University groups who study how people bargain and talk with machines need a small table-top partner with a body and a changeable face. They need a servo-driven humanoid robot kit whose head is a screen. The laboratory's laptop commands the movements and draws the face, and the robot gives sound cues of its own. The robot gestures while seated on the laboratory's foam block with its soles on the table, and it also stands and walks on a level table.

Students assemble it, carry it and sometimes knock it over. It works indoors in dry rooms and needs no sealing. The battery must change between sessions without tools. Buyers compare it with other mid-priced research kits, so cost matters, but not above sturdiness. Processes and suppliers are open.

| Target or limit | Value |
|---|---|
| Yearly volume | 500 |
| Driven axes | 17 |
| Face | 4.3 inch screen, 30 frames/s |
| Face connection | picture and power from one laptop USB port, 5 V, 0.5 A |
| Standing height | at most 430 mm |
| Standing width, arms down | at most 200 mm |
| Mass with battery | at most 1.7 kg |
| Load | 50 g in each hand, arm outstretched |
| Gesture | arm through 90° within 0.5 s |
| Face turn | at least 45° each way |
| Drive supply | 6 V, removable battery |
| Running time | 0.5 h at 15 W mean |
| Seat block | 186 × 120 × 70 mm |
| Lifting by the head | 22 N |
| Finger on the power switch | 30 N downward |
| Backward fall from standing | head and neck stay usable |

The designer's answer:

## What the joints must hold

I plan for 1.44 kg plus 50 g in each hand. Three cases size the drives.

- **Arm straight out:** 50 g at 144 mm, a 30 g forearm at 100 mm and a 100 g upper arm at 29 mm give 0.07 + 0.03 + 0.03 = 0.13 N m at the shoulder.
- **Crouch, shins at 45°:** about 1.25 kg rests on two knees with a 42 mm lever: 1.25 × 9.81 × 0.042 / 2 = 0.26 N m each.
- **One foot, torso upright:** 0.95 kg acts 29 mm from the hip roll axis and the free 0.3 kg leg 58 mm from it: 0.27 + 0.17 = 0.44 N m.

One bought 42 g servo covers all three: 0.9 N m at stall, 545°/s unloaded, and about 0.35 N m lasting by estimate. The one-foot case exceeds the lasting figure, so it is allowed for a step. A held pose must lean the torso over the stance leg. A stronger hip servo would probably bring a second case size and second brackets.

## Spending seventeen axes

The neck takes one. Each arm has shoulder pitch, shoulder roll and elbow. Each leg has hip roll, hip pitch, knee, ankle pitch and ankle roll. That leaves no hip yaw, so the robot turns by sliding its feet. There are no grippers either; the hands are paddles.

| Choice | Taken | Alternative | Why it loses |
|---|---|---|---|
| Hip and ankle | two forks back to back, axes 44 and 36 mm apart | crossing axes | both servo bodies want the same space, so one needs a linkage |
| Limb joints | horn on one side, idler on the other | output shaft alone | 15 N at the toe, 59 mm ahead, tips the hip with 0.9 N m; hubs 45 mm apart turn that into 20 N each |
| Battery | between the hip servos | on the back | the 39 mm gap there already takes a 30.5 mm pack; a backpack adds its depth |
| Head mount | spring strip | stiff bracket | see the fall below |

Neck and shoulder pitch do hang on their outputs alone, because the two shoulder servos stand 1 mm apart, and a second neck hub would need a fork swinging inside the torso.

## Limbs from repeated brackets

Thigh and upper arm each hold two servos tail to tail, axes 58 mm apart. Each servo leans 12° to form a shallow V, which lets the knee fold further, to 130°. On the output side, the plate or cap butts on the step of the servo's raised deck, so the deck locates it and the screws clamp.

All forks are 20 mm wide and 48 mm across. Their notched legs slide over hubs already on the servo, so a limb comes off without disturbing its horn. Four countersunk M2 screws on a 12 mm square centre one fork on the next.

The soles are 60 × 103 mm, set 4.5 mm outboard of the ankles. Their flat undersides begin 6.5 mm from the robot's middle, so a step needs little sideways shift. With the mass centre about 0.2 m up, 44 mm of heel allows roughly 12° of backward tilt.

## A head that lands last

In a backward fall the back cover lands first and the head keeps going. I estimate that its 0.144 kg still carries 0.46 J, which is about 2.5 m/s. If the monitor's top gave only 5 mm, that would take about 180 N there, or 17 N m at the servo's spline.

I therefore carry the monitor on a swan neck of hard 301 strip, 0.8 × 30 mm. At 26 N and 36 mm of travel it stores 26 × 0.036 / 2 = 0.47 J. The monitor's top starts about 54 mm off the floor, so it should not strike. The bending moment is 26 N × 93.5 mm = 2.4 N m, or 760 MPa over the full strip width. Laid bare on the round horn, the strip would see an estimated 1,090 MPa at the rim. Full-hard 301 yields at about 965 MPa, so the neck would keep a lean. Two 2 mm aluminium plates as wide as the strip therefore clamp it from above and below. They end straight across at the horn's rear rim, which spreads the bending toward the 760 MPa of the full width and keeps the 36 mm of travel.

Across the rear screw holes the plates keep 24 mm of width. If they alone carried the moment there, they would see 2.4 N m / (2 × 24 × 2² / 6 mm³) = 75 MPa against 193 MPa yield. Four M2 × 8 screws pass the 4.8 mm stack and hold 3.2 mm deep in the horn. The front pair alone, 14.5 mm ahead of the rim, would need 2.4 N m / (2 × 14.5 mm) = 83 N a screw. The lower plate lifts the face by 2 mm. Only a drop test settles whether that is enough. The price is a face that nods after a quick stop.

## Sheet, mouldings and 500 kits

| Pieces | Material | Process |
|---|---|---|
| Forks, limb plates, hands, soles, torso and battery sheet | aluminium 5052-H32, 1.5 mm | laser cut, brake folded; thigh plates stay flat |
| Wrist plates | aluminium 5052-H32, 3 mm | laser cut, drilled, tapped |
| Neck plates | aluminium 5052-H32, 2 mm | laser cut |
| Head bracket | stainless spring steel 301, 0.8 mm | laser cut, folded, blackened |
| Idlers | acetal | moulded |
| Idler bushes | brass C360 | turned |
| Arm caps, foot cradles, covers, shells, monitor case | ABS | injection moulded |
| Two circuit boards | FR4 | etched, placed, reflowed |

Fourteen forks a robot make 7,000 a year, which suits cut blanks without press tools. Folding the aluminium asks for one inside radius, 1.5 mm, and reliefs where a bend stops short. Web holes that must register are drilled in a jig after folding. The visible shells repeat every year and need a clean surface, so they carry moulds. That asks for even walls of 1.5 to 2 mm and draft. The leg covers need slides for their cheeks.

Servos, horns, panel, speaker, battery, switch and screws are bought.

## Power and picture

Seventeen servos at 0.6 A, plus logic and sound, draw 10.5 A. All stalled, they draw 17 × 1.5 = 25.5 A. A five-cell nickel-metal hydride pack rated 15 A, and 30 A for seconds, covers both. The controller's 15 A fuse carries 25.5 A only briefly, so its opening time must be checked against the longest stall. The pack's 6 V × 1.6 Ah = 9.6 Wh lasts 38 minutes at 15 W. The slide switch works a MOSFET gate, so it carries almost no current yet cuts every drive.

The face needs 480 × 272 × 16 bit × 30 = 63 Mbit/s. That rules out 12 Mbit/s USB, so the display board has high-speed USB. It takes its 5 V from the laptop, not from the robot's battery.

## Leads across moving joints

The arm and leg leads that cross a joint loop past it and are tied to upper arm, shin or thigh on their way. The longest, from foot to controller, needs about 360 mm of its 400 mm. Neck, shoulder pitch and speaker leads are laid before the torso closes and leave by windows beside the controller. P-clips take the pull on both USB cables.

## Building and servicing

Centre the servos and fit horns and idlers. Build crosses, limbs and feet. Screw neck and shoulder servos into the frame, add the rear plate and pelvis, lay the inner leads, then close the front. Limbs, controller, battery, head and shells follow. Zero offsets are stored last.

For a battery change, slacken one thumb nut, slide out the retainer, pull the battery plug and draw the pack through the back cover's opening.

## Checked against the brief

| Target | Verdict |
|---|---|
| 500 a year | not shown; it takes 7,000 forks and 8,500 servos a year, and suppliers must confirm that capacity |
| 17 axes | met |
| 4.3 inch face, 30 frames/s | to be tested; firmware and laptop driver are still to be written |
| USB power, 0.5 A | to be tested; the backlight takes 0.8 W of 2.5 W |
| Height 430 mm | met, 392 mm |
| Width 200 mm | met, 178 mm with arms 8° out so the thumbs pass the hips |
| Mass 1.7 kg | 1.44 kg estimated; to be weighed |
| 50 g per hand | to be tested; 0.13 N m against an estimated 0.35 N m lasting, and the shoulder hangs on one output shaft; a strap or clip to hold the load on the paddle isn't in the model yet |
| 90° in 0.5 s | 0.17 s unloaded; to be tested |
| Face turn 45° | to be tested; the range is 60°, but at the worst angles the monitor clears the shoulder forks by only about 3 mm, and its neck is springy |
| 6 V removable battery | met, one thumb nut, no tools |
| 0.5 h at 15 W | 38 minutes calculated; to be tested |
| Seat block | not shown yet; with the foam sunk 8 mm under the thighs, hip 92° of 100°, knee 27° of 130° and ankle 65° of 70° lie within range, but at that hip angle 5 mm more sag uses up the ankle, so the sag must be measured under the robot |
| 22 N lift | 22 N × 21 mm / 3.2 mm³ = 144 MPa in the strip; pull on the servo shaft to be tested |
| 30 N on switch | shelf about 88 MPa against 193 MPa yield; switch ears to be tested |
| Backward fall | to be tested; 2.43 N m / 3.2 mm³ = 760 MPa in the clamped strip against 965 MPa yield; the neck servo's shaft, lying lower, takes slightly more than this moment, and its maker must give the limit |
| Mid-range cost | not costed; parts, moulds and assembly must be priced against rival kits before release |
| Walking on a level table | to be tested; a step asks 0.44 N m of the hip against 0.9 N m at stall, and a gait has still to be worked out |
| Own sound cues | to be tested; the 1 W speaker is drawn, its loudness behind the chest slots is unknown |

Weak spots remain. The servos have no brake, so the robot sags when switched off. Ankle roll is lopsided, 42° one way and 18° the other, because the foot servo's tail meets the fork above. Beyond about 150° of shoulder roll the arm meets the monitor unless pitched forward. Stored motions must keep the limbs apart. The servo's case-screw positions need checking on a sample before sheet is cut.

## A neck that must spring back

The sum leaves 965 − 760 = 205 MPa before the strip stays bent. The kit can't be released until the head has come through its backward fall.

design.py (build123d, millimetres) builds the pieces and their assembly, and ends with product, the parts list, where each made piece names the folder of its shop programs. Its other words: bodies: what moves as one, the first standing still; joins: how the copies of a body hold; joints: a tree, each at 0 in the pose drawn; order: each copy with the way it comes from, and how far; show: about six seconds of the product at work; prop: only held or worked on; yearly: how many are made in a year; spec: the ratings, loads, sizes and flows of such a product; drives: what moves each axis; tools: tool points with their payload; balances: it walks, flies, swims or balances; harnesses: wires and cables with their ends, holds and runs, cut to length. Part 1 of 2:

FILE: design.py
"""Seventeen-axis servo humanoid with a 4.3 inch monitor for a head, seated on a block."""

import functools
from math import cos, radians, sin, tan

from build123d import *


X, Y, Z = Vector(1, 0, 0), Vector(0, 1, 0), Vector(0, 0, 1)
BOTH = (-1, 1)
SIDES = {"right": -1, "left": 1}
STANDING = (Align.CENTER, Align.CENTER, Align.MIN)

# Sheet, holes and draft
SHEET, BEND_R = 1.5, 1.5
BEND = SHEET + BEND_R
M2, M2_CLEAR, M2_PILOT = 2.0, 2.3, 1.6
M25, M25_CLEAR = 2.5, 2.9
M3, M3_CLEAR = 3.0, 3.2
SUNK_HEAD, SUNK_HEAD_H, SINK_D, SINK_CLEAR = 3.8, 1.2, 4.4, 2.4  # DIN 965 M2 in its ISO 15065 countersink
STEP_D, STEP_CLEAR, STEP_THREAD = 3.0, 3.2, 6.0  # M2 shoulder screws, whose shoulder is as long as a cover's cheek is thick
NUT_AF, NUT_H, HEAD_CLEAR = 4.0, 1.6, 4.5  # ISO 4032 M2, and the hole round an ISO 7045 M2 head
CLINCH_HOLE = 4.2  # self-clinching M2.5 nuts and standoffs
TIE_SLOT, TIE_PITCH = (3.2, 1.6), 4.4  # for 2.5 mm cable ties
SLIP = 0.15  # play on each side where a folded channel slides over or into another piece
DRAFT = 1.0

# Servo: z is the output axis, x points to the tail, the origin is at half the case's height
NOSE, TAIL, FLANK, FACE = 10.5, 27.5, 9.5, 18.5
NOSE_R, TAIL_R, EDGE = 5.0, 1.5, 0.8
DECK_FROM, DECK_TO, DECK_W, DECK_H = 11.5, 20.5, 17.0, 1.5
TAIL_HOLE_X, TAIL_HOLE_Y, TAIL_HOLE_DEPTH = 24.5, 6.5, 6.0
TAIL_HOLES = [(TAIL_HOLE_X, s * TAIL_HOLE_Y) for s in BOTH]
SIDE_HOLE_X, SIDE_HOLE_Z, SIDE_HOLE_DEPTH = (-4.0, 13.0), 9.5, 4.5
SIDE_HOLES = [(x, s * SIDE_HOLE_Z) for x in SIDE_HOLE_X for s in BOTH]
SPLINE_TEETH, SPLINE_D, SPLINE_ROOT = 25, 5.9, 5.3  # 25T servo spline
SHAFT_D, SHAFT_FOOT, GEAR_D, GEAR_Z, GEAR_H = 6.0, 8.0, 11.0, 12.5, 3.0
SHAFT_THREAD, PIVOT_THREAD, RUNNING = 9.5, 5.5, 0.05
LEAD_X, GROOVE_W, GROOVE_H = 11.0, 7.0, 4.5  # lead channel in the bottom

# Forks, horns and idlers
FORK_W, FORK_OUT, SHORT_FORK, LONG_FORK = 20.0, 24.0, 18.0, 26.0
FORK_IN = FORK_OUT - SHEET
NOTCH_D, HUB_D = 8.8, 8.5
WEB_PITCH = 12.0  # square of countersunk screws that centre and clock a web on its mate
HORN_D, HORN_PCD = 19.0, 14.0
HORN_H, IDLER_H = 3.5, 3.2
HORN_GAP = 0.8  # between a horn and the torso's sheet
BUSH_D, BUSH_H, BUSH_FLANGE_D, BUSH_FLANGE_H, IDLER_BORE = 4.85, 5.8, 7.5, 0.5, 5.0

# Skeleton
HIP_X, SHOULDER_X, SHOULDER_Z = 29.0, 59.5, 69.0
LINK, LINK_VEE, SHIN = 58.0, 12.0, 60.0
HIP_CROSS, ANKLE_CROSS = SHORT_FORK + LONG_FORK, 2 * SHORT_FORK
CRADLE_BASE = 2.5
ANKLE_Z = SHEET + CRADLE_BASE + FLANK

SHOULDER_PITCH = {"right": 23, "left": 19}
SHOULDER_ROLL = {"right": 40, "left": 38}
ELBOW = {"right": 69, "left": 68}
HIP_PITCH, KNEE = 92, 27
ANKLE_PITCH = HIP_PITCH - KNEE
HIP_Z = ANKLE_Z + ANKLE_CROSS + SHIN * cos(radians(ANKLE_PITCH)) + LINK * cos(radians(HIP_PITCH)) + HIP_CROSS

# Home pose, at power-on and between motions: standing, with the arms rolled out so that the thumbs swing past the hips and their leads
HOME_ROLL = 8

# Ranges, in degrees from standing with the arms down; the foot servo's tail meets the fork above it at 20 degrees of ankle roll
RANGES = {"neck": (-60, 60), "shoulder pitch": (-90, 90), "shoulder roll": (HOME_ROLL, HOME_ROLL + 160), "elbow": (-90, 90), "hip roll": (-15, 60),
          "hip pitch": (-45, 100), "knee": (0, 130), "ankle pitch": (-60, 70), "ankle roll": (-42, 18)}

# Links: x along the chord, y toward the apex of the V
PLATE_FROM = DECK_TO + 0.05  # plates and flanges butt on the step of the servo's deck, which places and clocks it
LINK_TIE_Y = 4.6
ARM_PLATE_FROM, ARM_BEND_TO, ARM_FLANGE_L, ARM_FLANGE_H = 11.0, 18.8, 20.0, 24.0
CAP_H, CAP_BULGE, CAP_SINK_D = 3.3, 2.0, 4.4
CAP_RIB, CAP_RIB_Y = (6.8, 1.8, 5.0), 14.4
HOLDER_WEB = SHIN - LONG_FORK - SHEET

# Hand: x from the elbow along the forearm
HAND_W, HAND_BACK, PALM_TO = 25.0, 12.0, 69.0
FINGER_L, FINGER_ANGLE = 18.0, 22.0
THUMB_FROM, THUMB_TO, THUMB_TIP, THUMB_H = 35.0, 67.0, 62.0, 17.5
WRIST_PLATE, WRIST_PLATE_T = (18.0, 22.0), 3.0

# Foot
SOLE_W, TOE, HEEL, TOE_SAG, HEEL_SAG, SOLE_RIM = 60.0, 59.0, 44.0, 8.0, 3.0, 7.5
SOLE_OFFSET = sum(SIDE_HOLE_X) / 2
CRADLE_WALL, CRADLE_PLAY, CRADLE_FROM, CRADLE_TOP = 2.2, 0.15, -8.0, 8.0

# Leg covers: z out of the leg's front
COVER_WALL, COVER_TOP, COVER_EAVE, COVER_CROWN = 1.5, 12.5, 10.7, 18.0
COVER_SIDE = FACE + SHEET + COVER_WALL
SHIN_SIDE = COVER_SIDE + SLIP
CHEEK_DRAFT, END_DRAFT, SCALLOP_R = 0.6, 3.0, 10.2
COVER_BLEND, SHIN_CORNER = 5.0, 2.5
SHIN_RIM, SHIN_COVER_FROM, SHIN_COVER_TO = 3.0, -12.4, 32.0
THIGH_RIM, THIGH_COVER_END, THIGH_CHEEK = 4.0, 42.3, 8.3

# Torso, from the middle of the hip roll axes
PLATE_Y = FACE + SLIP + SHEET  # inner faces of the torso plates
SERVO_Y = PLATE_Y - FLANK  # shoulder servos behind the middle, neck servo ahead of it
BRIDGE_Z, BRIDGE_TIE_Y, TORSO_HALF = 30.5, -5.0, 39.0
FRAME_X, FRAME_Z = TORSO_HALF - SHEET, 81.0
SHOULDER_SERVO_X, NECK_SERVO_Z = FRAME_X - FACE, FRAME_Z - FACE
FRAME_SCREW_Z, FRONT_FLANGE_Z = (51.0, 69.0), (45.0, 75.0)
FRONT_PLATE_Z, REAR_PLATE_TOP, REAR_PLATE_HALF = (10.5, 84.5), 80.0, 34.0
WINDOW_X, WINDOW_Z, WINDOW, LEG_TIE_X = 29.7, 37.0, (5.4, 9.4), 33.7  # lead windows beside the controller
TIE_TAB_Z, TIE_TAB_W, TIE_TAB_Y, TIE_TONGUE = 64.5, 9.0, 42.0, 7.0
SHELF_Z, SHELF_W, SHELF_Y = 80.0, 28.0, 52.5
SWITCH_Y, SWITCH_BODY, SWITCH_PINS, SWITCH_SLOT = 44.0, (15.0, 7.5, 7.5), 3.5, (7.0, 4.0)  # the knob slides along the hip pitch axis
SWITCH_SCREWS, SWITCH_EAR = [(s * 9.5, 0) for s in BOTH], 1.5
SPEAKER_Z, SPEAKER_D, SPEAKER_H, SPEAKER_EAR_X, SPEAKER_EAR_H = 32.0, 28.0, 5.0, 17.0, 2.5
SPEAKER_TURN, SPEAKER_WINDOW = 35, (-20.0, 46.0)
SPEAKER_SCREWS = [(s * SPEAKER_EAR_X * cos(radians(SPEAKER_TURN)), SPEAKER_Z + s * SPEAKER_EAR_X * sin(radians(SPEAKER_TURN))) for s in BOTH]

# Battery: five 2/3 A cells lying across, three below and two above, with their tabs and insulators in a sleeve
CELL_D, SLEEVE, PACK_W, PACK_PLAY = 17.0, 0.25, 30.5, 0.5
PACK_FUSE_D, PACK_FUSE_L, PACK_FUSE_AT = 6.0, 24.0, (19.0, 19.5)  # a sleeved 5 x 20 fuse between the two rear cells
PACK_HALF, BAY_HALF = 1.5 * CELL_D + SLEEVE, PACK_W / 2 + 2
PACK_Y = SHEET - PLATE_Y + PACK_HALF
TRAY_Z, TRAY_WALL, TRAY_SCREWS = -4.5, 11.0, [(-7.0, 16.0), (7.0, 16.0)]
PAD, PAD_FITTED = (12.0, 9.0, 4.0), 2.8
RETAINER_Y, RETAINER_W, RETAINER_H = PACK_Y + PACK_HALF + PAD_FITTED, 18.0, 14.0
STUD_Y, STUD_L, THUMB_NUT_H, COLLAR_D, COLLAR_H = 22.0, 10.0, 5.5, 6.0, 1.0
TETHER_TIE = (19.0, 43.0)

# Controller and back cover
BOARD, BOARD_T, BOARD_Z = (52.0, 48.0), 1.6, 53.0
BOARD_HOLES = [(sx * 23.0, sz * 21.0) for sx in BOTH for sz in BOTH]
HEADER_X, HEADER_PITCH, HEADER_ROWS = 20.5, 3.81, 9
FIRST_ROW = {1: 0, -1: 1}  # the left column also serves the neck
HEADERS = [(s, row) for s, first in FIRST_ROW.items() for row in range(first, HEADER_ROWS)]
STANDOFF_H, SPACER_AF, SPACER_H, SPACER_STUD, SPACER_THREAD = 6.0, 4.0, 26.0, 6.0, 8.0
BOARD_Y = PLATE_Y + STANDOFF_H
SHELL_WALL = 1.8
BACK, BACK_Z, BACK_RIM_Y = (79.0, 62.0), 51.0, PLATE_Y + SHEET + 0.3
HATCH_W, HATCH_H = 40.0, 25.0  # opening for the pack, its plug and the fuse
GRIP_W, GRIP_H = 22.0, 38.0  # room for a finger above the plug; the thumb comes from below
BACK_DEPTH = BOARD_Y + BOARD_T + SPACER_H + SHELL_WALL - BACK_RIM_Y

# Chest shell: y up from the hip axes, z forward from the front plate; half outlines from the top down
CHEST_FOOT = [(37, 86), (38, 66), (36, 46), (31, 26), (23, 9.5), (13, -4), (0, -9)]
CHEST_SHIELD = [(32, 81), (32.5, 66), (31.5, 50), (27.5, 35), (20, 23.5), (10.5, 17.5), (0, 15.5)]
CHEST_WING = [(34, 79), (39.5, 77), (43.5, 13), (19, 8.8)]
CHEST_RIM, CHEST_WING_H, CHEST_DEPTH = 3.0, 4.5, 12.0
CHEST_SCREWS = [(s * x, z) for x, z in ((33.5, 81.5), (26.0, 14.5)) for s in BOTH]
CHEST_FLOOR, CHEST_WELL_D, CHEST_BOSS_D = 2.8, 4.4, 7.4
CHEST_SLOTS, CHEST_SLOT_W = [(8.4, 32.0, 11.5), (7.9, 27.6, 11.0), (6.0, 23.2, 9.0)], 2.0

# Monitor: from the middle of the window, y up, z forward from the seam
SCREEN_Z, SCREEN_WINDOW = 144.0, (97.0, 55.5)
CASE_TOP, CASE_SHOULDER, CASE_WAIST, CASE_JAW, CASE_CHIN = 36.5, (59.0, 32.5), (62.5, -3.0), (58.0, -41.5), -54.5
CASE_WALL, CASE_CORNER, CASE_DRAFT = 2.0, 5.0, 2.0
BEZEL_DEPTH, CHIN_DEPTH, CHIN_STEP = 9.0, 5.0, (-37.5, -41.5)
CASE_BACK_DEPTH = 13.0
CHIN_NOTCH_Y, CHIN_NOTCH_HALF = -50.5, 13.0
TEMPLE_X, TEMPLE_DROP = 54.0, 2.0  # the front curves back toward both sides
LAMPS, LAMP_D = [(-32.0, -45.5), (-23.0, -45.5), (30.0, -45.5)], 1.6
CASE_SCREWS = [(s * 56.0, y) for s in BOTH for y in (17.0, -22.0)]
DISPLAY_HOLES = [(s * x, y) for s in BOTH for x, y in ((56.0, 6.0), (38.0, -42.0))]
DISPLAY_OUTLINE = [(59, 10), (59, 2), (48, 2), (48, -40.5), (41, -45), (33, -47.5), (17, -47.5), (17, -30)]
DISPLAY_Z, DISPLAY_USB, DISPLAY_FFC_Y = -1.0, (36.0, -16.0), -22.5
BOSS_D, PILOT_DEPTH, TOWER_D, TOWER_WELL_D, LIP_H = 4.4, 2.8, 8.6, 5.6, 1.0
PANEL, PANEL_Y, TAPE_T = (105.5, 67.2, 3.0), -3.0, 0.5  # 4.3 inch TFT panel
PANEL_Z = BEZEL_DEPTH - CASE_WALL - TAPE_T - PANEL[2]

# Head bracket: from the underside of its foot, which lies on the lower neck plate; y to the rear
LEAF_T, LEAF_R = 0.8, 3.2  # hard spring strip
NECK_PLATE_T = 2.0
SCREEN_OVER_FOOT = SCREEN_Z - NECK_SERVO_Z - FORK_IN - NECK_PLATE_T
BRACKET_Y, BRACKET_W, BRACKET_H = 12.0, 30.0, 78.0
BRACKET_HEEL, BRACKET_LEAN = 17.0, 10.0
BRACKET_TOE = [(HORN_PCD / 2 - 1, -HORN_D / 2, 9), (BRACKET_W / 2, 5.5, 8)]  # shared with the neck plates
BRACKET_SCREWS = [(s * 11.0, y) for s in BOTH for y in (1.0, 17.0)]  # round the head's centre of percussion

# USB cables: angled micro B plugs, and P-clips that take the pull
USB_D, USB_PLUG, USB_BOOT, USB_BOOT_Z = 3.5, (10.6, 7.0, 10.0), 13.0, 6.0
USB_Y, USB_Z, USB_HOLE = BOARD_Y + BOARD_T + 1.35, BOARD_Z + BOARD[1] / 2 + 0.6, (12.0, 8.4)  # mouth of the controller's socket
DISPLAY_USB_H, DISPLAY_USB_TURN = 8.1, 45
CLIP_T, CLIP_W, CLIP_REACH, CLIP_FROM_PLUG = 0.8, 6.0, 6.0, 21.0
CLIP_Z = CLIP_T + USB_D / 2
MONITOR_PLUG = Pos(-DISPLAY_USB[0], DISPLAY_USB[1], BOARD_T - DISPLAY_Z + DISPLAY_USB_H) * Rot(0, 0, 180 + DISPLAY_USB_TURN)
MONITOR_CLIP = MONITOR_PLUG * Pos(CLIP_FROM_PLUG, CLIP_REACH, USB_BOOT_Z - CLIP_Z) * Rot(0, 0, -90)

# Seat; its foam core sags to where the thighs lie on it
SEAT, SEAT_FRONT = (186.0, 120.0, 70.0), -66.0
THIGH_TILT = radians(HIP_PITCH - 90 + LINK_VEE)
SEAT_LOW = HIP_Z - HIP_CROSS - NOSE_R - (NOSE - NOSE_R) * sin(THIGH_TILT) - (FLANK - NOSE_R) * cos(THIGH_TILT)


# Sketch and sheet-metal features

def outline(*corners):
    """A face through corners (x, y) or (x, y, radius)."""
    points = [Vector(c[:2]) for c in corners]
    rounds = []
    for corner, point, before, after in zip(corners, points, points[-1:] + points[:-1], points[1:] + points[:1]):
        a, b, radius = (before - point).normalized(), (after - point).normalized(), corner[2] if corner[2:] else 0
        half = radians(a.get_angle(b)) / 2
        crest = point + (a + b).normalized() * (radius / sin(half) - radius) if radius else None
        rounds.append((point + a * (radius / tan(half)), crest, point + b * (radius / tan(half))))
    edges = []
    for (start, crest, end), (onward, _, _) in zip(rounds, rounds[1:] + rounds[:1]):
        if crest is not None:
            edges.append(Edge.make_three_point_arc(start, crest, end))
        if (onward - end).length > 1e-6:
            edges.append(Edge.make_line(end, onward))
    face = Face(Wire(edges))
    return face if face.normal_at().Z > 0 else outline(*corners[::-1])


def mirrored(*half):
    """The corners of a right half, followed by those of the left half."""
    return [*half, *((-c[0], *c[1:]) for c in half[::-1] if c[0])]


def ring(*angles):
    """Places on the horn's hole circle."""
    return [(HORN_PCD / 2 * cos(radians(a)), HORN_PCD / 2 * sin(radians(a))) for a in angles]


ALONG, ACROSS, DIAGONAL = ring(0, 180), ring(90, 270), ring(45, 135, 225, 315)
WEB_SCREWS = [(sx * WEB_PITCH / 2, sy * WEB_PITCH / 2) for sx in BOTH for sy in BOTH]


def plate(plane, *corners, thickness=SHEET):
    """A flat of sheet on the plane."""
    extrude(plane * outline(*corners), thickness, dir=plane.z_dir)


def fold(plane, a, b, angle=90, thickness=SHEET, radius=BEND_R):
    """A bend along the edge a-b, which has the sheet on its right; gives the plane of the flange beyond it."""
    start, end = plane.from_local_coords(a), plane.from_local_coords(b)
    edge = Plane((start + end) / 2, x_dir=end - start, z_dir=plane.z_dir)
    centre = thickness + radius if angle > 0 else -radius
    section = edge.location * Pos(0, 0, thickness / 2) * Face.make_rect((end - start).length, thickness, Plane.XZ)
    revolve(section, Axis(edge.origin + edge.z_dir * centre, edge.x_dir * angle), abs(angle))
    return Plane(edge.location * Pos(0, 0, centre) * Rot(angle, 0, 0) * Pos(0, 0, -centre))


def flange(plane, a, b, height, angle=90, corner=2.0):
    """A bend and a plain flange with round corners."""
    beyond, half = fold(plane, a, b, angle), (Vector(a) - Vector(b)).length / 2
    plate(beyond, *mirrored((half, 0), (half, height, corner)))
    return beyond


def holes(plane, places, d, depth=SHEET):
    with BuildSketch(plane) as sketch:
        with Locations(*places):
            Circle(d / 2)
    extrude(sketch.sketch, depth, dir=plane.z_dir, mode=Mode.SUBTRACT)


def countersinks(plane, places):
    """For M2 screws whose heads lie flush with the plane."""
    with Locations(plane), Locations(*places):
        CounterSinkHole(SINK_CLEAR / 2, SINK_D / 2, SHEET, 90)


def windows(plane, places, size, corner=0.75, depth=SHEET, taper=0):
    with BuildSketch(plane) as sketch:
        with Locations(*places):
            RectangleRounded(*size, corner)
    extrude(sketch.sketch, depth, taper=taper, mode=Mode.SUBTRACT)


def tie_slots(plane, x, y):
    """A bar along x between two slots."""
    windows(plane, [(x, y + s * TIE_PITCH / 2) for s in BOTH], TIE_SLOT)


def pegs(places, d, z_from, z_to, draft=DRAFT):
    """Drafted cylinders that are d across at z_from and widen toward z_to."""
    height = abs(z_to - z_from)
    return [Solid.make_cone(d / 2, d / 2 + height * tan(radians(draft)), height, Plane((x, y, z_from), x_dir=X, z_dir=Z * (z_to - z_from))) for x, y in places]


def on_link(end, x, y):
    """A link's point, from the coordinates of the servo at that end."""
    vee = radians(LINK_VEE)
    return end * (LINK / 2 - x * cos(vee) + y * sin(vee)), x * sin(vee) + y * cos(vee)


def apex(y):
    """Where the lines at y beside both servos' middles meet."""
    return 0, LINK / 2 * tan(radians(LINK_VEE)) + y / cos(radians(LINK_VEE))


OUTER_HOLES = [on_link(end, TAIL_HOLE_X, TAIL_HOLE_Y) for end in BOTH]
INNER_HOLES = [on_link(end, TAIL_HOLE_X, -TAIL_HOLE_Y) for end in BOTH]
HIP_HOLES, PELVIS_HOLES = [[(s * (HIP_X + way * TAIL_HOLE_Y), TAIL_HOLE_X) for s in BOTH] for way in (1, -1)]
NECK_HOLES = [(x, NECK_SERVO_Z + z) for x, z in SIDE_HOLES]
SHOULDER_HOLES = [(s * (SHOULDER_SERVO_X + z), SHOULDER_Z - x) for s in BOTH for x, z in SIDE_HOLES if x > 0 or z > 0]
SOLE_HOLES = [(x - SOLE_OFFSET, z) for x, z in SIDE_HOLES]
FRONT = Plane((0, -PLATE_Y, 0), x_dir=X, z_dir=-Y)
REAR = Plane((0, PLATE_Y, 0), x_dir=-X, z_dir=Y)


# Sheet-metal pieces

def web_plane(reach):
    """The outside of a fork's web; z points into the fork."""
    return Plane((reach, 0, 0), x_dir=Z, z_dir=-X)


def fork(reach):
    """A U whose notched legs slide over the hubs of horn and idler; its web lies reach from the axis."""
    web = web_plane(reach)
    half, axis, notch = FORK_W / 2, reach - BEND, NOTCH_D / 2
    ear = (half - notch) / 2
    with BuildPart() as part:
        plate(web, *mirrored((FORK_OUT - BEND, -half), (FORK_OUT - BEND, half)))
        for s in BOTH:
            leg = fold(web, (s * (FORK_OUT - BEND), s * half), (s * (FORK_OUT - BEND), -s * half))
            plate(leg, *mirrored((half, 0), (half, axis + ear, ear), (notch, axis + ear, ear), (notch, axis - notch, notch)))
            holes(leg, [(y, axis - x) for x, y in ring(-90, -45, 0, 45, 90)], M2_CLEAR)
        holes(web, [(0, 0)], NOTCH_D)
    return part.part


def sunk_fork(reach):
    with BuildPart() as part:
        add(fork(reach))
        countersinks(web_plane(reach).offset(SHEET), WEB_SCREWS)
    return part.part


def make_short_fork():
    """On every roll axis; its web is tapped for a pitch fork, and has holes for the shoulder's horn."""
    with BuildPart() as part:
        add(fork(SHORT_FORK))
        holes(web_plane(SHORT_FORK), ALONG + ACROSS, M2_CLEAR)
        holes(web_plane(SHORT_FORK), WEB_SCREWS, M2)
    return part.part


def make_ankle_fork():
    return sunk_fork(SHORT_FORK)


def make_long_fork():
    return sunk_fork(LONG_FORK)


def make_thigh_plate():
    with BuildPart() as part:
        plate(Plane.XY, *mirrored((*apex(-FLANK), 3), (*on_link(1, PLATE_FROM, -FLANK), 2), (*on_link(1, PLATE_FROM, FLANK), 2), (*apex(FLANK), 12)))
        holes(Plane.XY, OUTER_HOLES + INNER_HOLES, M2_CLEAR)
        tie_slots(Plane.XY, 0, LINK_TIE_Y)
    return part.part


def make_arm_plate():
    """Joins both servos of an upper arm from behind; a flange lies along the inner side of each."""
    edge, relief, lead = EDGE - FLANK, 7.2, GROOVE_W / 2 - 0.5
    half_outline = [(PLATE_FROM, -FLANK, 1), (PLATE_FROM, -relief, 0.75), (ARM_BEND_TO, -relief, 0.75), (ARM_BEND_TO, edge, 0), (ARM_PLATE_FROM, edge, 0),
                    (ARM_PLATE_FROM, -lead, 1), (PLATE_FROM, -lead, 2), (PLATE_FROM, FLANK, 2)]
    neck, wide = (ARM_BEND_TO - ARM_PLATE_FROM) / 2, ARM_FLANGE_L / 2
    with BuildPart() as part:
        plate(Plane.XY, *mirrored((*apex(-FLANK), 3), *[(*on_link(1, x, y), r) for x, y, r in half_outline], (*apex(FLANK), 12)))
        for end in BOTH:
            side = fold(Plane.XY, *[on_link(end, x, edge) for x in (ARM_PLATE_FROM, ARM_BEND_TO)[::end]])
            plate(side, *mirrored((neck, 0), (neck, 1.5, 0.75), (wide - 2, 1.5, 1.5), (wide - 4.5, ARM_FLANGE_H - BEND, 2)))
        holes(Plane.XY, OUTER_HOLES + INNER_HOLES, M2_CLEAR)
        tie_slots(Plane.XY, 0, LINK_TIE_Y)
    return part.part


def make_shin_holder():
    """Carries the ankle pitch servo by its tail, under the knee fork."""
    web = Plane((HOLDER_WEB + SHEET, 0, 0), x_dir=Z, z_dir=-X)
    half, root = FACE + SLIP - BEND_R, HOLDER_WEB - BEND_R
    with BuildPart() as part:
        plate(web, *mirrored((half, -FLANK), (half, FLANK)))
        for s in BOTH:
            flange(web, (s * half, s * FLANK), (s * half, -s * FLANK), root - PLATE_FROM)
            leg = Plane((0, 0, s * (FACE + SLIP)), x_dir=X, z_dir=Z * s)
            holes(leg, TAIL_HOLES, M2_CLEAR)
            tie_slots(leg, TAIL_HOLE_X + 0.5, 0)
        holes(web, WEB_SCREWS, M2)
    return part.part


def make_right_hand():
    """A paddle with a thumb, on the web of the elbow fork; y points toward the body."""
    wrist = Plane((LONG_FORK, 0, 0), x_dir=Y, z_dir=X)
    half, root, heel = HAND_W / 2, LONG_FORK + BEND, BEND - HAND_BACK
    thumb_half, thumb_middle = (THUMB_TO - THUMB_FROM) / 2, (THUMB_TO + THUMB_FROM) / 2
    with BuildPart() as part:
        plate(wrist, (heel, -half), (FORK_W / 2, -half, 3), (FORK_W / 2, half, 3), (heel, half))
        palm = flange(wrist, (heel, -half), (heel, half), PALM_TO - root, corner=0)
        fingers = fold(palm, (-half, PALM_TO - root), (half, PALM_TO - root), FINGER_ANGLE)
        plate(fingers, *mirrored((half, 0), (half, FINGER_L, 9)))
        thumb = fold(palm, (half, THUMB_TO - root), (half, THUMB_FROM - root))
        plate(thumb, (-thumb_half, 0), (thumb_half, 0), (thumb_half, 2, 1.5), (thumb_middle - THUMB_TIP, THUMB_H, 4), (-thumb_half, 3, 3))
        holes(wrist, WEB_SCREWS, M2_CLEAR)
    return part.part


def make_left_hand():
    with BuildPart() as part:
        add(make_right_hand())
        mirror(about=Plane.XZ, mode=Mode.REPLACE)
    return part.part


def make_wrist_plate():
    """A tapped plate that clamps a hand on its fork."""
    with BuildPart() as part:
        with BuildSketch():
            RectangleRounded(*WRIST_PLATE, 2)
        extrude(amount=WRIST_PLATE_T)
        holes(Plane.XY, [(0, 0)], NOTCH_D, WRIST_PLATE_T)
        holes(Plane.XY, WEB_SCREWS, M2, WRIST_PLATE_T)
    return part.part


def make_sole():
    half, front, back = SOLE_W / 2 - BEND, TOE_SAG - TOE, HEEL - HEEL_SAG
    with BuildPart() as part:
        with BuildSketch():
            with BuildLine():
                ThreePointArc((-half, front), (0, -TOE), (half, front))
                Line((half, front), (half, back))
                ThreePointArc((half, back), (0, HEEL), (-half, back))
                Line((-half, back), (-half, front))
            make_face()
        extrude(amount=SHEET)
        flange(Plane.XY, (half, back), (half, front), SOLE_RIM - BEND, corner=3.5)
        flange(Plane.XY, (-half, front), (-half, back), SOLE_RIM - BEND, corner=3.5)
        countersinks(-Plane.XY, SOLE_HOLES)
    return part.part


def make_pelvis_bridge():
    """A channel over the tails of both hip servos, open in the middle for the battery"""
    web, half, gap = Plane.XY.offset(BRIDGE_Z), FACE + SLIP - BEND_R, BAY_HALF
    with BuildPart() as part:
        plate(web, *mirrored((TORSO_HALF, -half), (TORSO_HALF, half)))
        for s in BOTH:
            for a, b in ((gap, TORSO_HALF), (-TORSO_HALF, -gap)):
                flange(web, (s * a, s * half), (s * b, s * half), BRIDGE_Z - BEND_R - PLATE_FROM, -90)
        for face in (FRONT, REAR):
            holes(face.offset(-SHEET), HIP_HOLES + PELVIS_HOLES, M2_CLEAR)
        windows(web, [(s * WINDOW_X + way * TIE_PITCH / 2, BRIDGE_TIE_Y) for s in BOTH for way in BOTH], TIE_SLOT[::-1])
    return part.part


def make_shoulder_frame():
    """An arch over the neck and shoulder servos, notched round their horns."""
    top, half, depth = Plane.XY.offset(FRAME_Z), FRAME_X - BEND_R, PLATE_Y - 0.3
    clear, root = HORN_D / 2 + HORN_GAP, FRAME_Z - BEND_R
    inner, relief = SERVO_Y - clear, half - 1.5
    step, foot = root - SHOULDER_Z + PLATE_FROM, root - SHOULDER_Z + TAIL + 0.5
    with BuildPart() as part:
        plate(top, (half, -depth), (half, inner), (relief, inner, 0.75), (relief, depth, 2), (-relief, depth, 2), (-relief, inner, 0.75), (-half, inner), (-half, -depth),
              (-clear, -depth, 1), (-clear, -inner, 8), (PLATE_FROM, -inner, 1), (PLATE_FROM, -depth, 1))
        for s in BOTH:
            fold(top, *[(s * half, y) for y in (inner, -depth)[::s]], -90)
            leg = Plane((s * FRAME_X, 0, root), x_dir=Y * s, z_dir=X * s)
            plate(leg, (-s * depth, 0), (s * inner, 0), (s * inner, -step, 1), (s * depth, -step, 1.5), (s * depth, -foot, 1.5), (-s * depth, -foot, 2))
            holes(leg, [(s * SERVO_Y + y, SHOULDER_Z - x - root) for x, y in TAIL_HOLES], M2_CLEAR)
            holes(leg, [(-s * SERVO_Y, z - root) for z in FRAME_SCREW_Z], M25_CLEAR)
        holes(top, [(x, y - SERVO_Y) for x, y in TAIL_HOLES], M2_CLEAR)
    return part.part


def make_front_plate():
    """Carries the neck servo, speaker, battery tray and chest shell; its top edge is notched round the neck's horn"""
    (bottom, top), (low, high), edge = FRONT_PLATE_Z, FRONT_FLANGE_Z, FRAME_X - SLIP - BEND
    clear, under_horn = HORN_D / 2 + HORN_GAP, NECK_SERVO_Z + FORK_IN - HORN_H - HORN_GAP
    with BuildPart() as part:
        plate(FRONT, *mirrored((HIP_X, bottom, 10), (TORSO_HALF, bottom + 3, 2), (TORSO_HALF, low - 6, 2), (edge, low - 4, 1), (edge, high), (edge - 1.5, high, 0.75),
                               (edge - 1.5, high + 2, 0.75), (edge + 2, high + 2, 1), (edge + 2, top, 2), (clear, top, 1), (clear, under_horn, 2)))
        for s in BOTH:
            flange(FRONT, *[(s * edge, z) for z in (high, low)[::s]], 14, -90)
            holes(Plane((s * (FRAME_X - SLIP), -SERVO_Y, 0), x_dir=Z, z_dir=X * -s), [(z, 0) for z in FRAME_SCREW_Z], CLINCH_HOLE)
        holes(FRONT, HIP_HOLES + NECK_HOLES + TRAY_SCREWS + SPEAKER_SCREWS, M2_CLEAR)
        holes(FRONT, PELVIS_HOLES, HEAD_CLEAR)
        holes(FRONT, CHEST_SCREWS, M2)  # tapped in the sheet: they carry only the shell
        windows(FRONT, [SPEAKER_WINDOW], (10, 9), 3)
    return part.part


def make_rear_plate():
    """Carries the shoulder servos, the controller, a shelf for the switch and the ties of all four limbs"""
    gap, shelf, root, start = BAY_HALF, SHELF_W / 2, SHELF_Z - BEND, PLATE_Y + BEND
    waist, rise = WINDOW_Z + 6, TIE_TAB_Y - BEND - start
    with BuildPart() as part:
        plate(REAR, *mirrored((gap, BRIDGE_Z - 1.5, 1.5), (gap, PLATE_FROM, 1.5), (TORSO_HALF, PLATE_FROM, 2), (TORSO_HALF, waist, 3), (REAR_PLATE_HALF, waist + 5, 3),
                              (REAR_PLATE_HALF, REAR_PLATE_TOP, 3), (shelf + 2, REAR_PLATE_TOP, 1.5), (shelf + 2, root - 1.5, 0.75), (shelf, root - 1.5, 0.75), (shelf, root)))
        top = flange(REAR, (-shelf, root), (shelf, root), SHELF_Y - start)
        windows(top, [(0, SWITCH_Y - start)], SWITCH_SLOT)
        holes(top, [(x, SWITCH_Y - start) for x, _ in SWITCH_SCREWS], M2_CLEAR)
        windows(top, [(0, USB_Y - start)], USB_HOLE, 1.5)
        for s in BOTH:
            tab = flange(REAR, *[(s * REAR_PLATE_HALF, TIE_TAB_Z + way * s * TIE_TAB_W / 2) for way in (1, -1)], rise, corner=0)
            tongue = flange(tab, (-TIE_TAB_W / 2, rise), (TIE_TAB_W / 2, rise), TIE_TONGUE, -90, 0.75)
            windows(tongue, [(way * TIE_TAB_W / 2, TIE_TONGUE / 2) for way in BOTH], (4, TIE_SLOT[0]))
        holes(REAR, HIP_HOLES + SHOULDER_HOLES, M2_CLEAR)
        holes(REAR, PELVIS_HOLES, HEAD_CLEAR)
        holes(REAR, [(x, BOARD_Z + z) for x, z in BOARD_HOLES], CLINCH_HOLE)
        windows(REAR, [(s * WINDOW_X, WINDOW_Z) for s in BOTH], WINDOW, 2)
        windows(REAR, [(s * (LEG_TIE_X + TIE_PITCH / 2), WINDOW_Z) for s in BOTH], TIE_SLOT[::-1])
    return part.part


def make_battery_tray():
    """Hangs from the front plate between the hip servos; a notch in its floor keys the retainer, and an ear anchors the monitor's cable"""
    floor, half, key = Plane.XY.offset(TRAY_Z - SHEET), PACK_W / 2 + PACK_PLAY - BEND_R, RETAINER_W / 2 + SLIP
    front, neck, flare, notch = BEND - PLATE_Y, half - 1.5, RETAINER_Y - 8, RETAINER_Y - BEND_R - 0.5
    ear_x, ear_y, prong = TETHER_TIE[0] + 4.5, TETHER_TIE[1] + 6, RETAINER_Y + 3
    with BuildPart() as part:
        plate(floor, (half, front), (half, PLATE_Y), (neck, PLATE_Y, 0.75), (neck, flare, 4), (ear_x, RETAINER_Y, 4), (ear_x, ear_y, 3), (key + 3, ear_y, 3), (key, prong, 3), (key, notch, 0.5),
              (-key, notch, 0.5), (-key, prong, 1.5), (-neck, prong, 1.5), (-neck, PLATE_Y, 0.75), (-half, PLATE_Y), (-half, front))
        flange(floor, (half - 2, front), (2 - half, front), TRAY_SCREWS[0][1] + 4 - TRAY_Z - BEND_R)
        for s in BOTH:
            flange(floor, *[(s * half, y) for y in (PLATE_Y, front + 2)[::s]], TRAY_WALL - BEND, corner=3)
        holes(FRONT.offset(-SHEET), TRAY_SCREWS, M2)
        holes(floor, [(0, STUD_Y)], M3)
        tie_slots(floor, *TETHER_TIE)
    return part.part


def make_battery_retainer():
    """Slides in under the slackened thumb nut, whose collar locks its keyhole, and presses the pack into its tray through a foam pad"""
    foot, half, back = Plane.XY.offset(TRAY_Z - 2 * SHEET), RETAINER_W / 2, RETAINER_Y - BEND_R
    slot, toe = M3_CLEAR / 2 + 0.1, STUD_Y - 8
    with BuildPart() as part:
        plate(foot, *mirrored((slot, STUD_Y), (slot, toe, 2), (half, toe, 4), (half, back)))
        flange(foot, (-half, back), (half, back), RETAINER_H, corner=3)
        holes(foot, [(0, STUD_Y)], COLLAR_D + 2 * SLIP)
    return part.part


def make_head_bracket():
    """A swan neck of spring strip, which takes up the head's swing in a fall and spares the servo's spline"""
    half, lean, leaf = BRACKET_W / 2, radians(BRACKET_LEAN), {"thickness": LEAF_T, "radius": LEAF_R}
    outer, both_bends = LEAF_R + LEAF_T, 2 * LEAF_R + LEAF_T
    slant = (BRACKET_HEEL + LEAF_R - BRACKET_Y - both_bends * (1 - cos(lean))) / sin(lean)
    pad_from = outer + both_bends * sin(lean) + slant * cos(lean)
    with BuildPart() as part:
        plate(Plane.XY, *mirrored(*BRACKET_TOE, (half, BRACKET_HEEL)), thickness=LEAF_T)
        neck = fold(Plane.XY, (-half, BRACKET_HEEL), (half, BRACKET_HEEL), 90 + BRACKET_LEAN, **leaf)
        plate(neck, *mirrored((half, 0), (half, slant)), thickness=LEAF_T)
        pad = fold(neck, (-half, slant), (half, slant), -BRACKET_LEAN, **leaf)
        plate(pad, *mirrored((half, 0), (half, BRACKET_H - pad_from, 4)), thickness=LEAF_T)
        holes(Plane.XY, [(0, 0)], NOTCH_D, LEAF_T)
        holes(Plane.XY, DIAGONAL, M2_CLEAR, LEAF_T)
        holes(pad, [(x, SCREEN_OVER_FOOT + y - pad_from) for x, y in BRACKET_SCREWS], M2_CLEAR, LEAF_T)
    return part.part


def make_neck_plate():
    """One lies under the head bracket's foot and one on it; they end at the horn's rear rim, so that the strip bends over its full width"""
    with BuildPart() as part:
        plate(Plane.XY, *mirrored(*BRACKET_TOE, (BRACKET_W / 2, HORN_D / 2)), thickness=NECK_PLATE_T)
        holes(Plane.XY, [(0, 0)], NOTCH_D, NECK_PLATE_T)
        holes(Plane.XY, DIAGONAL, M2_CLEAR, NECK_PLATE_T)
    return part.part


# Moulded and turned pieces of the joints

def make_idler():
    """z = 0 is the face that a fork's leg lies on."""
    lean, hub = tan(radians(DRAFT)), HUB_D / 2
    with BuildPart() as part:
        with BuildSketch(Plane.XZ):
            add(outline((0, -IDLER_H), (HORN_D / 2 - IDLER_H * lean, -IDLER_H), (HORN_D / 2, 0), (hub, 0), (hub - SHEET * lean, SHEET - 0.3), (hub - 0.3, SHEET), (0, SHEET)))
        revolve()
        with Locations(-Plane.XY.offset(-IDLER_H)):
            CounterSinkHole(IDLER_BORE / 2, IDLER_BORE / 2 + 0.4, counter_sink_angle=90)
        holes(-Plane.XY, ALONG + ACROSS, M2_PILOT, IDLER_H)
    return part.part


def make_idler_bush():
    with BuildPart() as part:
        Cylinder(BUSH_FLANGE_D / 2, BUSH_FLANGE_H, align=STANDING)
        Cylinder(BUSH_D / 2, BUSH_H, align=STANDING)
        chamfer(part.faces().sort_by(Axis.Z)[-1].edges(), 0.3)
        Hole(M3_CLEAR / 2)
    return part.part


def make_arm_cap():
    """Joins both servos of an upper arm from the front; a rib spaces their tails."""
    with BuildPart() as part:
        with BuildSketch():
            add(outline(*mirrored((*apex(-FLANK - 0.5), 6), (*on_link(1, PLATE_FROM, -FLANK - 0.5), 3.5),
                                  (*on_link(1, PLATE_FROM, FLANK + 0.5), 3.5), (*apex(FLANK + CAP_BULGE), 16))))
        extrude(amount=CAP_H, taper=DRAFT)
        fillet(part.edges().group_by(Axis.Z)[-1], 0.6)
        with BuildSketch():
            with Locations((0, CAP_RIB_Y)):
                RectangleRounded(*CAP_RIB[:2], 0.5)
        extrude(amount=-CAP_RIB[2], taper=DRAFT)
        add(pegs(OUTER_HOLES + INNER_HOLES, CAP_SINK_D, SHEET, CAP_H), mode=Mode.SUBTRACT)
        holes(Plane.XY, OUTER_HOLES + INNER_HOLES, M2_CLEAR)
    return part.part


def make_foot_cradle():
    """Beds the ankle roll servo on the sole and wraps its tail; z = 0 is the face under the servo."""
    inner_x, inner_y = TAIL + CRADLE_PLAY, FACE + CRADLE_PLAY
    outer_x, outer_y = inner_x + CRADLE_WALL, inner_y + CRADLE_WALL
    with BuildPart() as part:
        with BuildSketch(Plane.XY.offset(-CRADLE_BASE)):
            half = [(CRADLE_FROM, FACE - 0.5, 3), (DECK_FROM, FACE - 0.5, 2), (DECK_FROM + 3, outer_y + 0.4, 2), (outer_x + 0.4, outer_y + 0.4, 3.9)]
            add(outline(*half, *[(x, -y, r) for x, y, r in half[::-1]]))
        extrude(amount=CRADLE_BASE, taper=DRAFT)
        with BuildSketch():
            half = [(inner_x, inner_y, TAIL_R), (PLATE_FROM, inner_y, 0), (PLATE_FROM, outer_y, 0), (outer_x, outer_y, 3.5)]
            add(outline(*half, *[(x, -y, r) for x, y, r in half[::-1]]))
        extrude(amount=FLANK + CRADLE_TOP, taper=CHEEK_DRAFT)
        holes(-Plane.XY, SIDE_HOLES, M2_CLEAR, CRADLE_BASE)
    return part.part


# Shells: each is its form less the same form set in by one wall

def faceted(facets, rim, inset):
    """What lies above the rim and behind all facets (point, outward normal), which are mirrored across; the creases that cross its middle are blended."""
    with BuildPart() as form:
        with Locations((0, 0, rim)):
            Box(120, 60, 30, align=STANDING)
        for at, normal in facets:
            if not normal[1]:
                split(bisect_by=Plane(at, z_dir=normal).offset(-inset), keep=Keep.BOTTOM)
        fillet(form.edges().filter_by(Axis.Y).filter_by(lambda edge: edge.center().Z > rim + COVER_WALL), COVER_BLEND - inset)
        for (x, y, z), (a, b, c) in facets:
            for s in BOTH if b else ():
                split(bisect_by=Plane((x, s * y, z), z_dir=(a, s * b, c)).offset(-inset), keep=Keep.BOTTOM)
    return form.part


# A cover's top, side bevel, nose bevel and corner facet, along one servo
SERVO_FACETS = [((0, 0, COVER_TOP), (0, 0, 1)), ((0, COVER_CROWN, COVER_TOP), (0, COVER_TOP - COVER_EAVE, COVER_SIDE - COVER_CROWN)),
                ((-6.5, 0, COVER_TOP), (-6, 0, 7)), ((-6.5, 12, COVER_TOP), (-1, 1, 5.5))]


@functools.cache
def shin_form(inset):
    facets = [((0, SHIN_SIDE, TAIL_HOLE_Y + 0.5), (0, 1, tan(radians(CHEEK_DRAFT)))), ((SHIN_COVER_FROM, 0, SHIN_RIM), (-1, 0, tan(radians(END_DRAFT)))),
              ((SHIN_COVER_TO, 0, SHIN_RIM), (1, 0, tan(radians(END_DRAFT)))), ((SHIN_COVER_TO, 12, COVER_TOP), (1, 1, 5.5)),
              ((SHIN_COVER_FROM, SHIN_SIDE - SHIN_CORNER, SHIN_RIM), (-1, 1, tan(radians(END_DRAFT))))]
    return faceted(SERVO_FACETS + facets, SHIN_RIM, inset)


@functools.cache
def thigh_form(inset):
    facets = [((0, COVER_SIDE, OUTER_HOLES[0][1] + 1), (0, 1, tan(radians(CHEEK_DRAFT))))]
    for end in BOTH:
        facets.append(((end * THIGH_COVER_END, 0, THIGH_RIM), (end, 0, tan(radians(END_DRAFT)))))
        for (x, y, z), (a, b, c) in SERVO_FACETS:
            (px, pz), (qx, qz) = on_link(end, x, z), on_link(end, x + a, z + c)
            facets.append(((px, y, pz), (qx - px, b, qz - pz)))
    return faceted(facets, THIGH_RIM, inset)


CHEEKS = [Plane.XZ.offset(s * COVER_SIDE) for s in BOTH]


def make_shin_cover():
    with BuildPart() as part:
        add(shin_form(0))
        add(shin_form(COVER_WALL), mode=Mode.SUBTRACT)
        with BuildSketch(*CHEEKS):
            Circle(SCALLOP_R)
            with Locations((TAIL_HOLE_X, TAIL_HOLE_Y)):
                Circle(STEP_CLEAR / 2)
        extrude(amount=COVER_SIDE - FACE, both=True, mode=Mode.SUBTRACT)
        with BuildSketch(Plane.XZ):  # open toward the knee, where the holder passes
            add(outline((TAIL + 1, 0), (SHIN_COVER_TO + 1, 0), (SHIN_COVER_TO + 1, FLANK + 0.1), (TAIL + 2, FLANK + 0.1, 1)))
        extrude(amount=FORK_OUT, both=True, mode=Mode.SUBTRACT)
        with BuildSketch(Plane.XY.offset(FLANK)):  # ribs that rest on the servo
            with Locations((11, -8), (11, 8)):
                Rectangle(28, 1)
        extrude(amount=2)
    return part.part


def make_thigh_cover():
    with BuildPart() as part:
        add(thigh_form(0))
        add(thigh_form(COVER_WALL), mode=Mode.SUBTRACT)
        with BuildSketch(*CHEEKS):
            Rectangle(LINK, 2 * THIGH_CHEEK)
            with Locations((-LINK / 2, 0), (LINK / 2, 0)):
                Circle(SCALLOP_R)
            with Locations(*OUTER_HOLES):
                Circle(STEP_CLEAR / 2)
        extrude(amount=COVER_SIDE - FACE, both=True, mode=Mode.SUBTRACT)
    return part.part


def chest_section(half, inset, z):
    """A U with a straight top, set in by inset."""
    points = [Vector(x, y, z) for x, y in mirrored(*half)]
    curve = Edge.make_spline(points, parameters=list(range(len(points))))
    points = [p + curve.tangent_at(p).cross(Z) * inset for p in points]
    for k in (0, -1):
        points[k] = Vector(points[k].X, half[0][1] - inset, z)
    return Face(Wire([Edge.make_spline(points, parameters=list(range(len(points)))), Edge.make_line(points[-1], points[0])]))


@functools.cache
def chest_form(inset):
    rim = CHEST_RIM - 0.7 * inset
    with BuildPart() as form:
        loft([chest_section(CHEST_FOOT, inset, 0), chest_section(CHEST_FOOT, inset + rim * tan(radians(END_DRAFT)), rim),
              chest_section(CHEST_SHIELD, 0.6 * inset, CHEST_DEPTH - inset)], ruled=True)
        fillet(form.faces().sort_by(Axis.Z)[-1].edges(), 4 - inset)
        with BuildSketch():
            add(outline(*mirrored(*CHEST_WING)))
            if inset:
                offset(amount=-inset, kind=Kind.INTERSECTION)
        extrude(amount=CHEST_WING_H - inset, taper=END_DRAFT)
    return form.part


def make_chest_shell():
    with BuildPart() as room:
        add(chest_form(SHELL_WALL))
        add(pegs(CHEST_SCREWS, CHEST_BOSS_D, 0, CHEST_DEPTH), mode=Mode.SUBTRACT)
    with BuildPart() as part:
        add(chest_form(0))
        add(room.part, mode=Mode.SUBTRACT)
        add(pegs(CHEST_SCREWS, CHEST_WELL_D, CHEST_FLOOR, CHEST_DEPTH + 1), mode=Mode.SUBTRACT)
        holes(Plane.XY, CHEST_SCREWS, M2_CLEAR, CHEST_FLOOR)
        with BuildSketch(Plane.XY.offset(CHEST_DEPTH)):
            for x, y, length in CHEST_SLOTS:
                with Locations((-x, y), (x, y)):
                    SlotOverall(length, CHEST_SLOT_W)
        extrude(amount=-SHELL_WALL - 0.5, mode=Mode.SUBTRACT)
    return part.part


@functools.cache
def back_form(inset):
    with BuildPart() as form:
        with BuildSketch():
            RectangleRounded(BACK[0] - 2 * inset, BACK[1] - 2 * inset, 6 - inset)
        extrude(amount=BACK_DEPTH - inset, taper=END_DRAFT)
        fillet(form.edges().group_by(Axis.Z)[-1], 4 - inset)
    return form.part


def rim_notch(plane, x, width, height):
    """A drafted notch from the rim, through the wall that the plane lies in."""
    lean = height * tan(radians(END_DRAFT))
    notch = outline((x - width / 2 - lean, -1), (x + width / 2 + lean, -1), (x + width / 2, height, 2), (x - width / 2, height, 2))
    extrude(plane * notch, 7, both=True, mode=Mode.SUBTRACT)


def make_back_cover():
    """Over the controller, with notches for the switch shelf, the arm and leg leads, and an opening to change the pack and the fuse"""
    with BuildPart() as part:
        add(back_form(0))
        add(back_form(SHELL_WALL), mode=Mode.SUBTRACT)
        rim_notch(Plane.XZ.offset(-BACK[1] / 2), 0, SHELF_W + 1, SHELF_Y - BACK_RIM_Y + 0.5)
        rim_notch(Plane.XZ.offset(BACK[1] / 2), 0, BACK[0] + 4, 11)
        for s in BOTH:
            rim_notch(Plane.YZ.offset(s * BACK[0] / 2), TIE_TAB_Z - BACK_Z, TIE_TAB_W + 1, TIE_TAB_Y - BACK_RIM_Y + 7)
        with BuildSketch():
            with Locations((0, -BACK[1] / 2)):
                add(outline(*mirrored((HATCH_W / 2, -5, 2), (HATCH_W / 2, HATCH_H, 4), (GRIP_W / 2, HATCH_H, 3), (GRIP_W / 2, GRIP_H, 8))))
        extrude(amount=BACK_DEPTH, taper=DRAFT, mode=Mode.SUBTRACT)
        holes(Plane.XY.offset(BACK_DEPTH - SHELL_WALL), [(x, y + BOARD_Z - BACK_Z) for x, y in BOARD_HOLES], M25_CLEAR, SHELL_WALL)
        with BuildSketch(Plane.XY.offset(BACK_DEPTH)):
            with Locations((0, 17)), GridLocations(0, 5, 1, 3):
                SlotOverall(26, CHEST_SLOT_W)
        extrude(amount=-SHELL_WALL, mode=Mode.SUBTRACT)
    return part.part


@functools.cache
def case_outline(inset):
    (shoulder, waist, jaw), (shoulder_2, waist_2, jaw_2) = [[(s * x, y) for x, y in (CASE_SHOULDER, CASE_WAIST, CASE_JAW)] for s in (1, -1)]
    with BuildSketch() as sketch:
        with BuildLine():
            ThreePointArc(shoulder, (0, CASE_TOP), shoulder_2)
            ThreePointArc(shoulder_2, waist_2, jaw_2)
            ThreePointArc(jaw_2, (0, CASE_CHIN), jaw)
            ThreePointArc(jaw, waist, shoulder)
        make_face()
        fillet(sketch.vertices(), CASE_CORNER)
    arcs = [[arc @ t + (arc.arc_center - arc @ t).normalized() * inset for t in (0, 0.5, 1)] for arc in sketch.wire().order_edges()]
    face = Face(Wire([Edge.make_three_point_arc(*arc) for arc in arcs]))
    return face if face.normal_at().Z > 0 else -face

def case_half(depth, edge_radius, inset, drop=0.0):
    with BuildPart() as form:
        extrude(case_outline(inset), depth - inset + drop, taper=CASE_DRAFT)
        if drop:
            radius = ((CASE_WAIST[0] - TEMPLE_X) ** 2 + drop ** 2) / (2 * drop)
            with BuildSketch(Plane.XZ):
                add(outline(*mirrored((TEMPLE_X + radius - inset, depth - inset, radius - inset), (TEMPLE_X + radius - inset, -radius))))
            extrude(amount=-CASE_CHIN + 1, both=True, mode=Mode.INTERSECT)
        walls = form.faces().filter_by(lambda face: face.bounding_box().min.Z < 0.01)
        fillet([edge for edge in walls.edges() if edge.bounding_box().min.Z > 0.01], edge_radius - inset)
        notch = outline(*mirrored((CHIN_NOTCH_HALF + 10 + inset / 2, CHIN_NOTCH_Y - 12), (CHIN_NOTCH_HALF + inset / 2, CHIN_NOTCH_Y)))
        extrude(Pos(0, inset, -1) * notch, depth + 2, dir=(0, sin(radians(CASE_DRAFT)), cos(radians(CASE_DRAFT))), mode=Mode.SUBTRACT)
    return form.part


@functools.cache
def bezel_form(inset):
    high, low = (y + 0.4 * inset for y in CHIN_STEP)
    with BuildPart() as form:
        add(case_half(BEZEL_DEPTH, 3, inset, TEMPLE_DROP))
        with BuildSketch(Plane.YZ):
            add(outline((high + 1, BEZEL_DEPTH - inset + 1), (low, CHIN_DEPTH - inset), (CASE_CHIN - 1, CHIN_DEPTH - inset), (CASE_CHIN - 1, BEZEL_DEPTH + 1)))
        extrude(amount=CASE_WAIST[0] + 1, both=True, mode=Mode.SUBTRACT)
    return form.part


@functools.cache
def monitor_back_form(inset):
    return case_half(CASE_BACK_DEPTH, 4, inset)


def case_lip(outer, inner):
    """The band of the stepped seam, from jaw to jaw over the top."""
    with BuildSketch() as band:
        add(case_outline(outer))
        add(case_outline(inner), mode=Mode.SUBTRACT)
        split(bisect_by=Plane.XZ.offset(-CHIN_STEP[0] - 2 * outer), keep=Keep.BOTTOM)
    return band.sketch


def make_monitor_bezel():
    inside = BEZEL_DEPTH - CASE_WALL
    with BuildPart() as room:
        add(bezel_form(CASE_WALL))
        add(pegs(CASE_SCREWS + DISPLAY_HOLES, BOSS_D, 0, BEZEL_DEPTH), mode=Mode.SUBTRACT)
        with BuildSketch(Plane.XY.offset(inside)):  # ribs that place the panel
            with Locations(*[(s * (PANEL[0] / 2 + 5.2), y) for s in BOTH for y in (24, -29)]):
                Rectangle(10, 1.1)
            with Locations(*[(s * 30, PANEL_Y + PANEL[1] / 2 + 5.2) for s in BOTH]):
                Rectangle(1.1, 10)
        extrude(amount=-2.5, mode=Mode.SUBTRACT)
    with BuildPart() as part:
        add(bezel_form(0))
        add(room.part, mode=Mode.SUBTRACT)
        add(pegs(DISPLAY_HOLES, BOSS_D - 0.2, DISPLAY_Z, 0))
        extrude(case_lip(CASE_WALL / 2, CASE_WALL + 0.2), LIP_H + 0.2, dir=Z, mode=Mode.SUBTRACT)
        windows(-Plane.XY.offset(BEZEL_DEPTH), [(0, 0)], SCREEN_WINDOW, 1, CASE_WALL, 15)
        holes(Plane.XY, LAMPS, LAMP_D, CHIN_DEPTH)
        for places, top, bottom in ((CASE_SCREWS, 0, inside), (DISPLAY_HOLES[::2], DISPLAY_Z, inside), (DISPLAY_HOLES[1::2], DISPLAY_Z, CHIN_DEPTH - CASE_WALL / 2)):
            holes(Plane.XY.offset(top), places, M2_PILOT, PILOT_DEPTH)
            add(pegs(places, M2_PILOT - 2 * (bottom - top - PILOT_DEPTH) * tan(radians(DRAFT)), bottom, top + PILOT_DEPTH), mode=Mode.SUBTRACT)
    return part.part


def make_monitor_back():
    """z points to the rear"""
    inside, (*clip, clip_z) = CASE_BACK_DEPTH - CASE_WALL, MONITOR_CLIP.position
    with BuildPart() as room:
        add(monitor_back_form(CASE_WALL))
        for x, y in CASE_SCREWS:  # screw towers, joined to the side walls
            with BuildSketch(Plane.XY.offset(CASE_BACK_DEPTH)):
                with Locations((x * 1.1, y)):
                    SlotCenterToCenter(abs(x) * 0.2, TOWER_D)
            extrude(amount=-CASE_BACK_DEPTH, taper=DRAFT, mode=Mode.SUBTRACT)
        add(pegs([*BRACKET_SCREWS, clip], BOSS_D, inside - 2.5, CASE_BACK_DEPTH), mode=Mode.SUBTRACT)
    with BuildPart() as part:
        add(monitor_back_form(0))
        add(room.part, mode=Mode.SUBTRACT)
        extrude(case_lip(CASE_WALL / 2 + 0.2, CASE_WALL), LIP_H, dir=-Z)
        add(pegs(CASE_SCREWS, TOWER_WELL_D, SHEET, CASE_BACK_DEPTH + 1), mode=Mode.SUBTRACT)
        holes(Plane.XY, CASE_SCREWS, M2_CLEAR)
        with BuildSketch(Plane(MONITOR_CLIP)):  # pad under the cable clip
            with Locations((CLIP_REACH / 2, 0)):
                SlotCenterToCenter(CLIP_REACH, BOSS_D)
        extrude(amount=CASE_BACK_DEPTH - clip_z, taper=-END_DRAFT)
        holes(Plane.XY, [*BRACKET_SCREWS, tuple(clip)], M2_PILOT, clip_z)
        windows(Plane(MONITOR_PLUG), [(0, 0)], USB_HOLE, 1.5, CASE_WALL + 1)
    return part.part


# Boards

def make_controller():
    with BuildPart() as part:
        with BuildSketch():
            RectangleRounded(*BOARD, 2)
        extrude(amount=BOARD_T)
        holes(Plane.XY, BOARD_HOLES, 2.7, BOARD_T)
    return part.part


def make_display_board():
    """Its parts face the rear; two lobes carry the lamps behind the chin. A processor with high-speed USB and a panel controller takes the frames."""
    with BuildPart() as part:
        extrude(outline(*mirrored(*[(x, y, 1) for x, y in DISPLAY_OUTLINE])), BOARD_T)
        holes(Plane.XY, DISPLAY_HOLES, 2.2, BOARD_T)
    return part.part


# Bought parts

def thread(d, pitch, start, way, depth, male=False):
    return {"male": male, "d": d, "pitch": pitch, "from": list(start), "to": list(Vector(start) + way * depth)}


CASE_THREADS = [*[thread(M2, 0.4, (x, y, s * FACE), Z * -s, TAIL_HOLE_DEPTH) for x, y in TAIL_HOLES for s in BOTH],
                *[thread(M2, 0.4, (x, s * FLANK, z), Y * -s, SIDE_HOLE_DEPTH) for x, z in SIDE_HOLES for s in BOTH],
                thread(M3, 0.5, (0, 0, -FACE), Z, PIVOT_THREAD)]


def make_servo_case():
    with BuildPart() as part:
        plan = outline((-NOSE, -FLANK, NOSE_R), (TAIL, -FLANK, TAIL_R), (TAIL, FLANK, TAIL_R), (-NOSE, FLANK, NOSE_R))
        extrude(plan, FACE, both=True)
        chamfer(part.faces().filter_by(Plane.XY).edges(), EDGE)
        with BuildSketch(Plane.XY.offset(6), Plane.XY.offset(-13)):  # seams of top, middle and bottom case
            add(plan)
            offset(amount=-0.25, mode=Mode.SUBTRACT)
        extrude(amount=0.3, mode=Mode.SUBTRACT)
        with BuildSketch(Plane.XY.offset(FACE)):
            with Locations(((DECK_FROM + DECK_TO) / 2, 0)):
                RectangleRounded(DECK_TO - DECK_FROM, DECK_W, 1)
        extrude(amount=DECK_H)
        with Locations((LEAD_X, 0, -FACE)):
            Box(TAIL, GROOVE_W, GROOVE_H, align=(Align.MIN, Align.CENTER, Align.MIN), mode=Mode.SUBTRACT)
        holes(Plane.XY.offset(SHAFT_FOOT - 0.5), [(0, 0)], SHAFT_D + RUNNING, FACE)
        holes(Plane.XY.offset(GEAR_Z - RUNNING), [(0, 0)], GEAR_D + 0.5, GEAR_H + 2 * RUNNING)
        for hole in CASE_THREADS:
            way = Vector(hole["to"]) - Vector(hole["from"])
            holes(Plane(tuple(hole["from"]), z_dir=way), [(0, 0)], hole["d"], way.length)
    return part.part


def spline(play=0.0):
    radii = [(SPLINE_D, SPLINE_ROOT)[k % 2] / 2 + play for k in range(2 * SPLINE_TEETH)]
    return outline(*[(r * cos(radians(180 * k / SPLINE_TEETH)), r * sin(radians(180 * k / SPLINE_TEETH))) for k, r in enumerate(radii)])


def make_servo_output():
    with BuildPart() as part:
        with Locations((0, 0, SHAFT_FOOT)):
            Cylinder(SHAFT_D / 2, FACE + 0.2 - SHAFT_FOOT, align=STANDING)
        with Locations((0, 0, GEAR_Z)):
            Cylinder(GEAR_D / 2, GEAR_H, align=STANDING)
        extrude(Plane.XY.offset(FACE) * spline(), FORK_IN - FACE)
        holes(-Plane.XY.offset(FORK_IN), [(0, 0)], M3, SHAFT_THREAD)
    return part.part
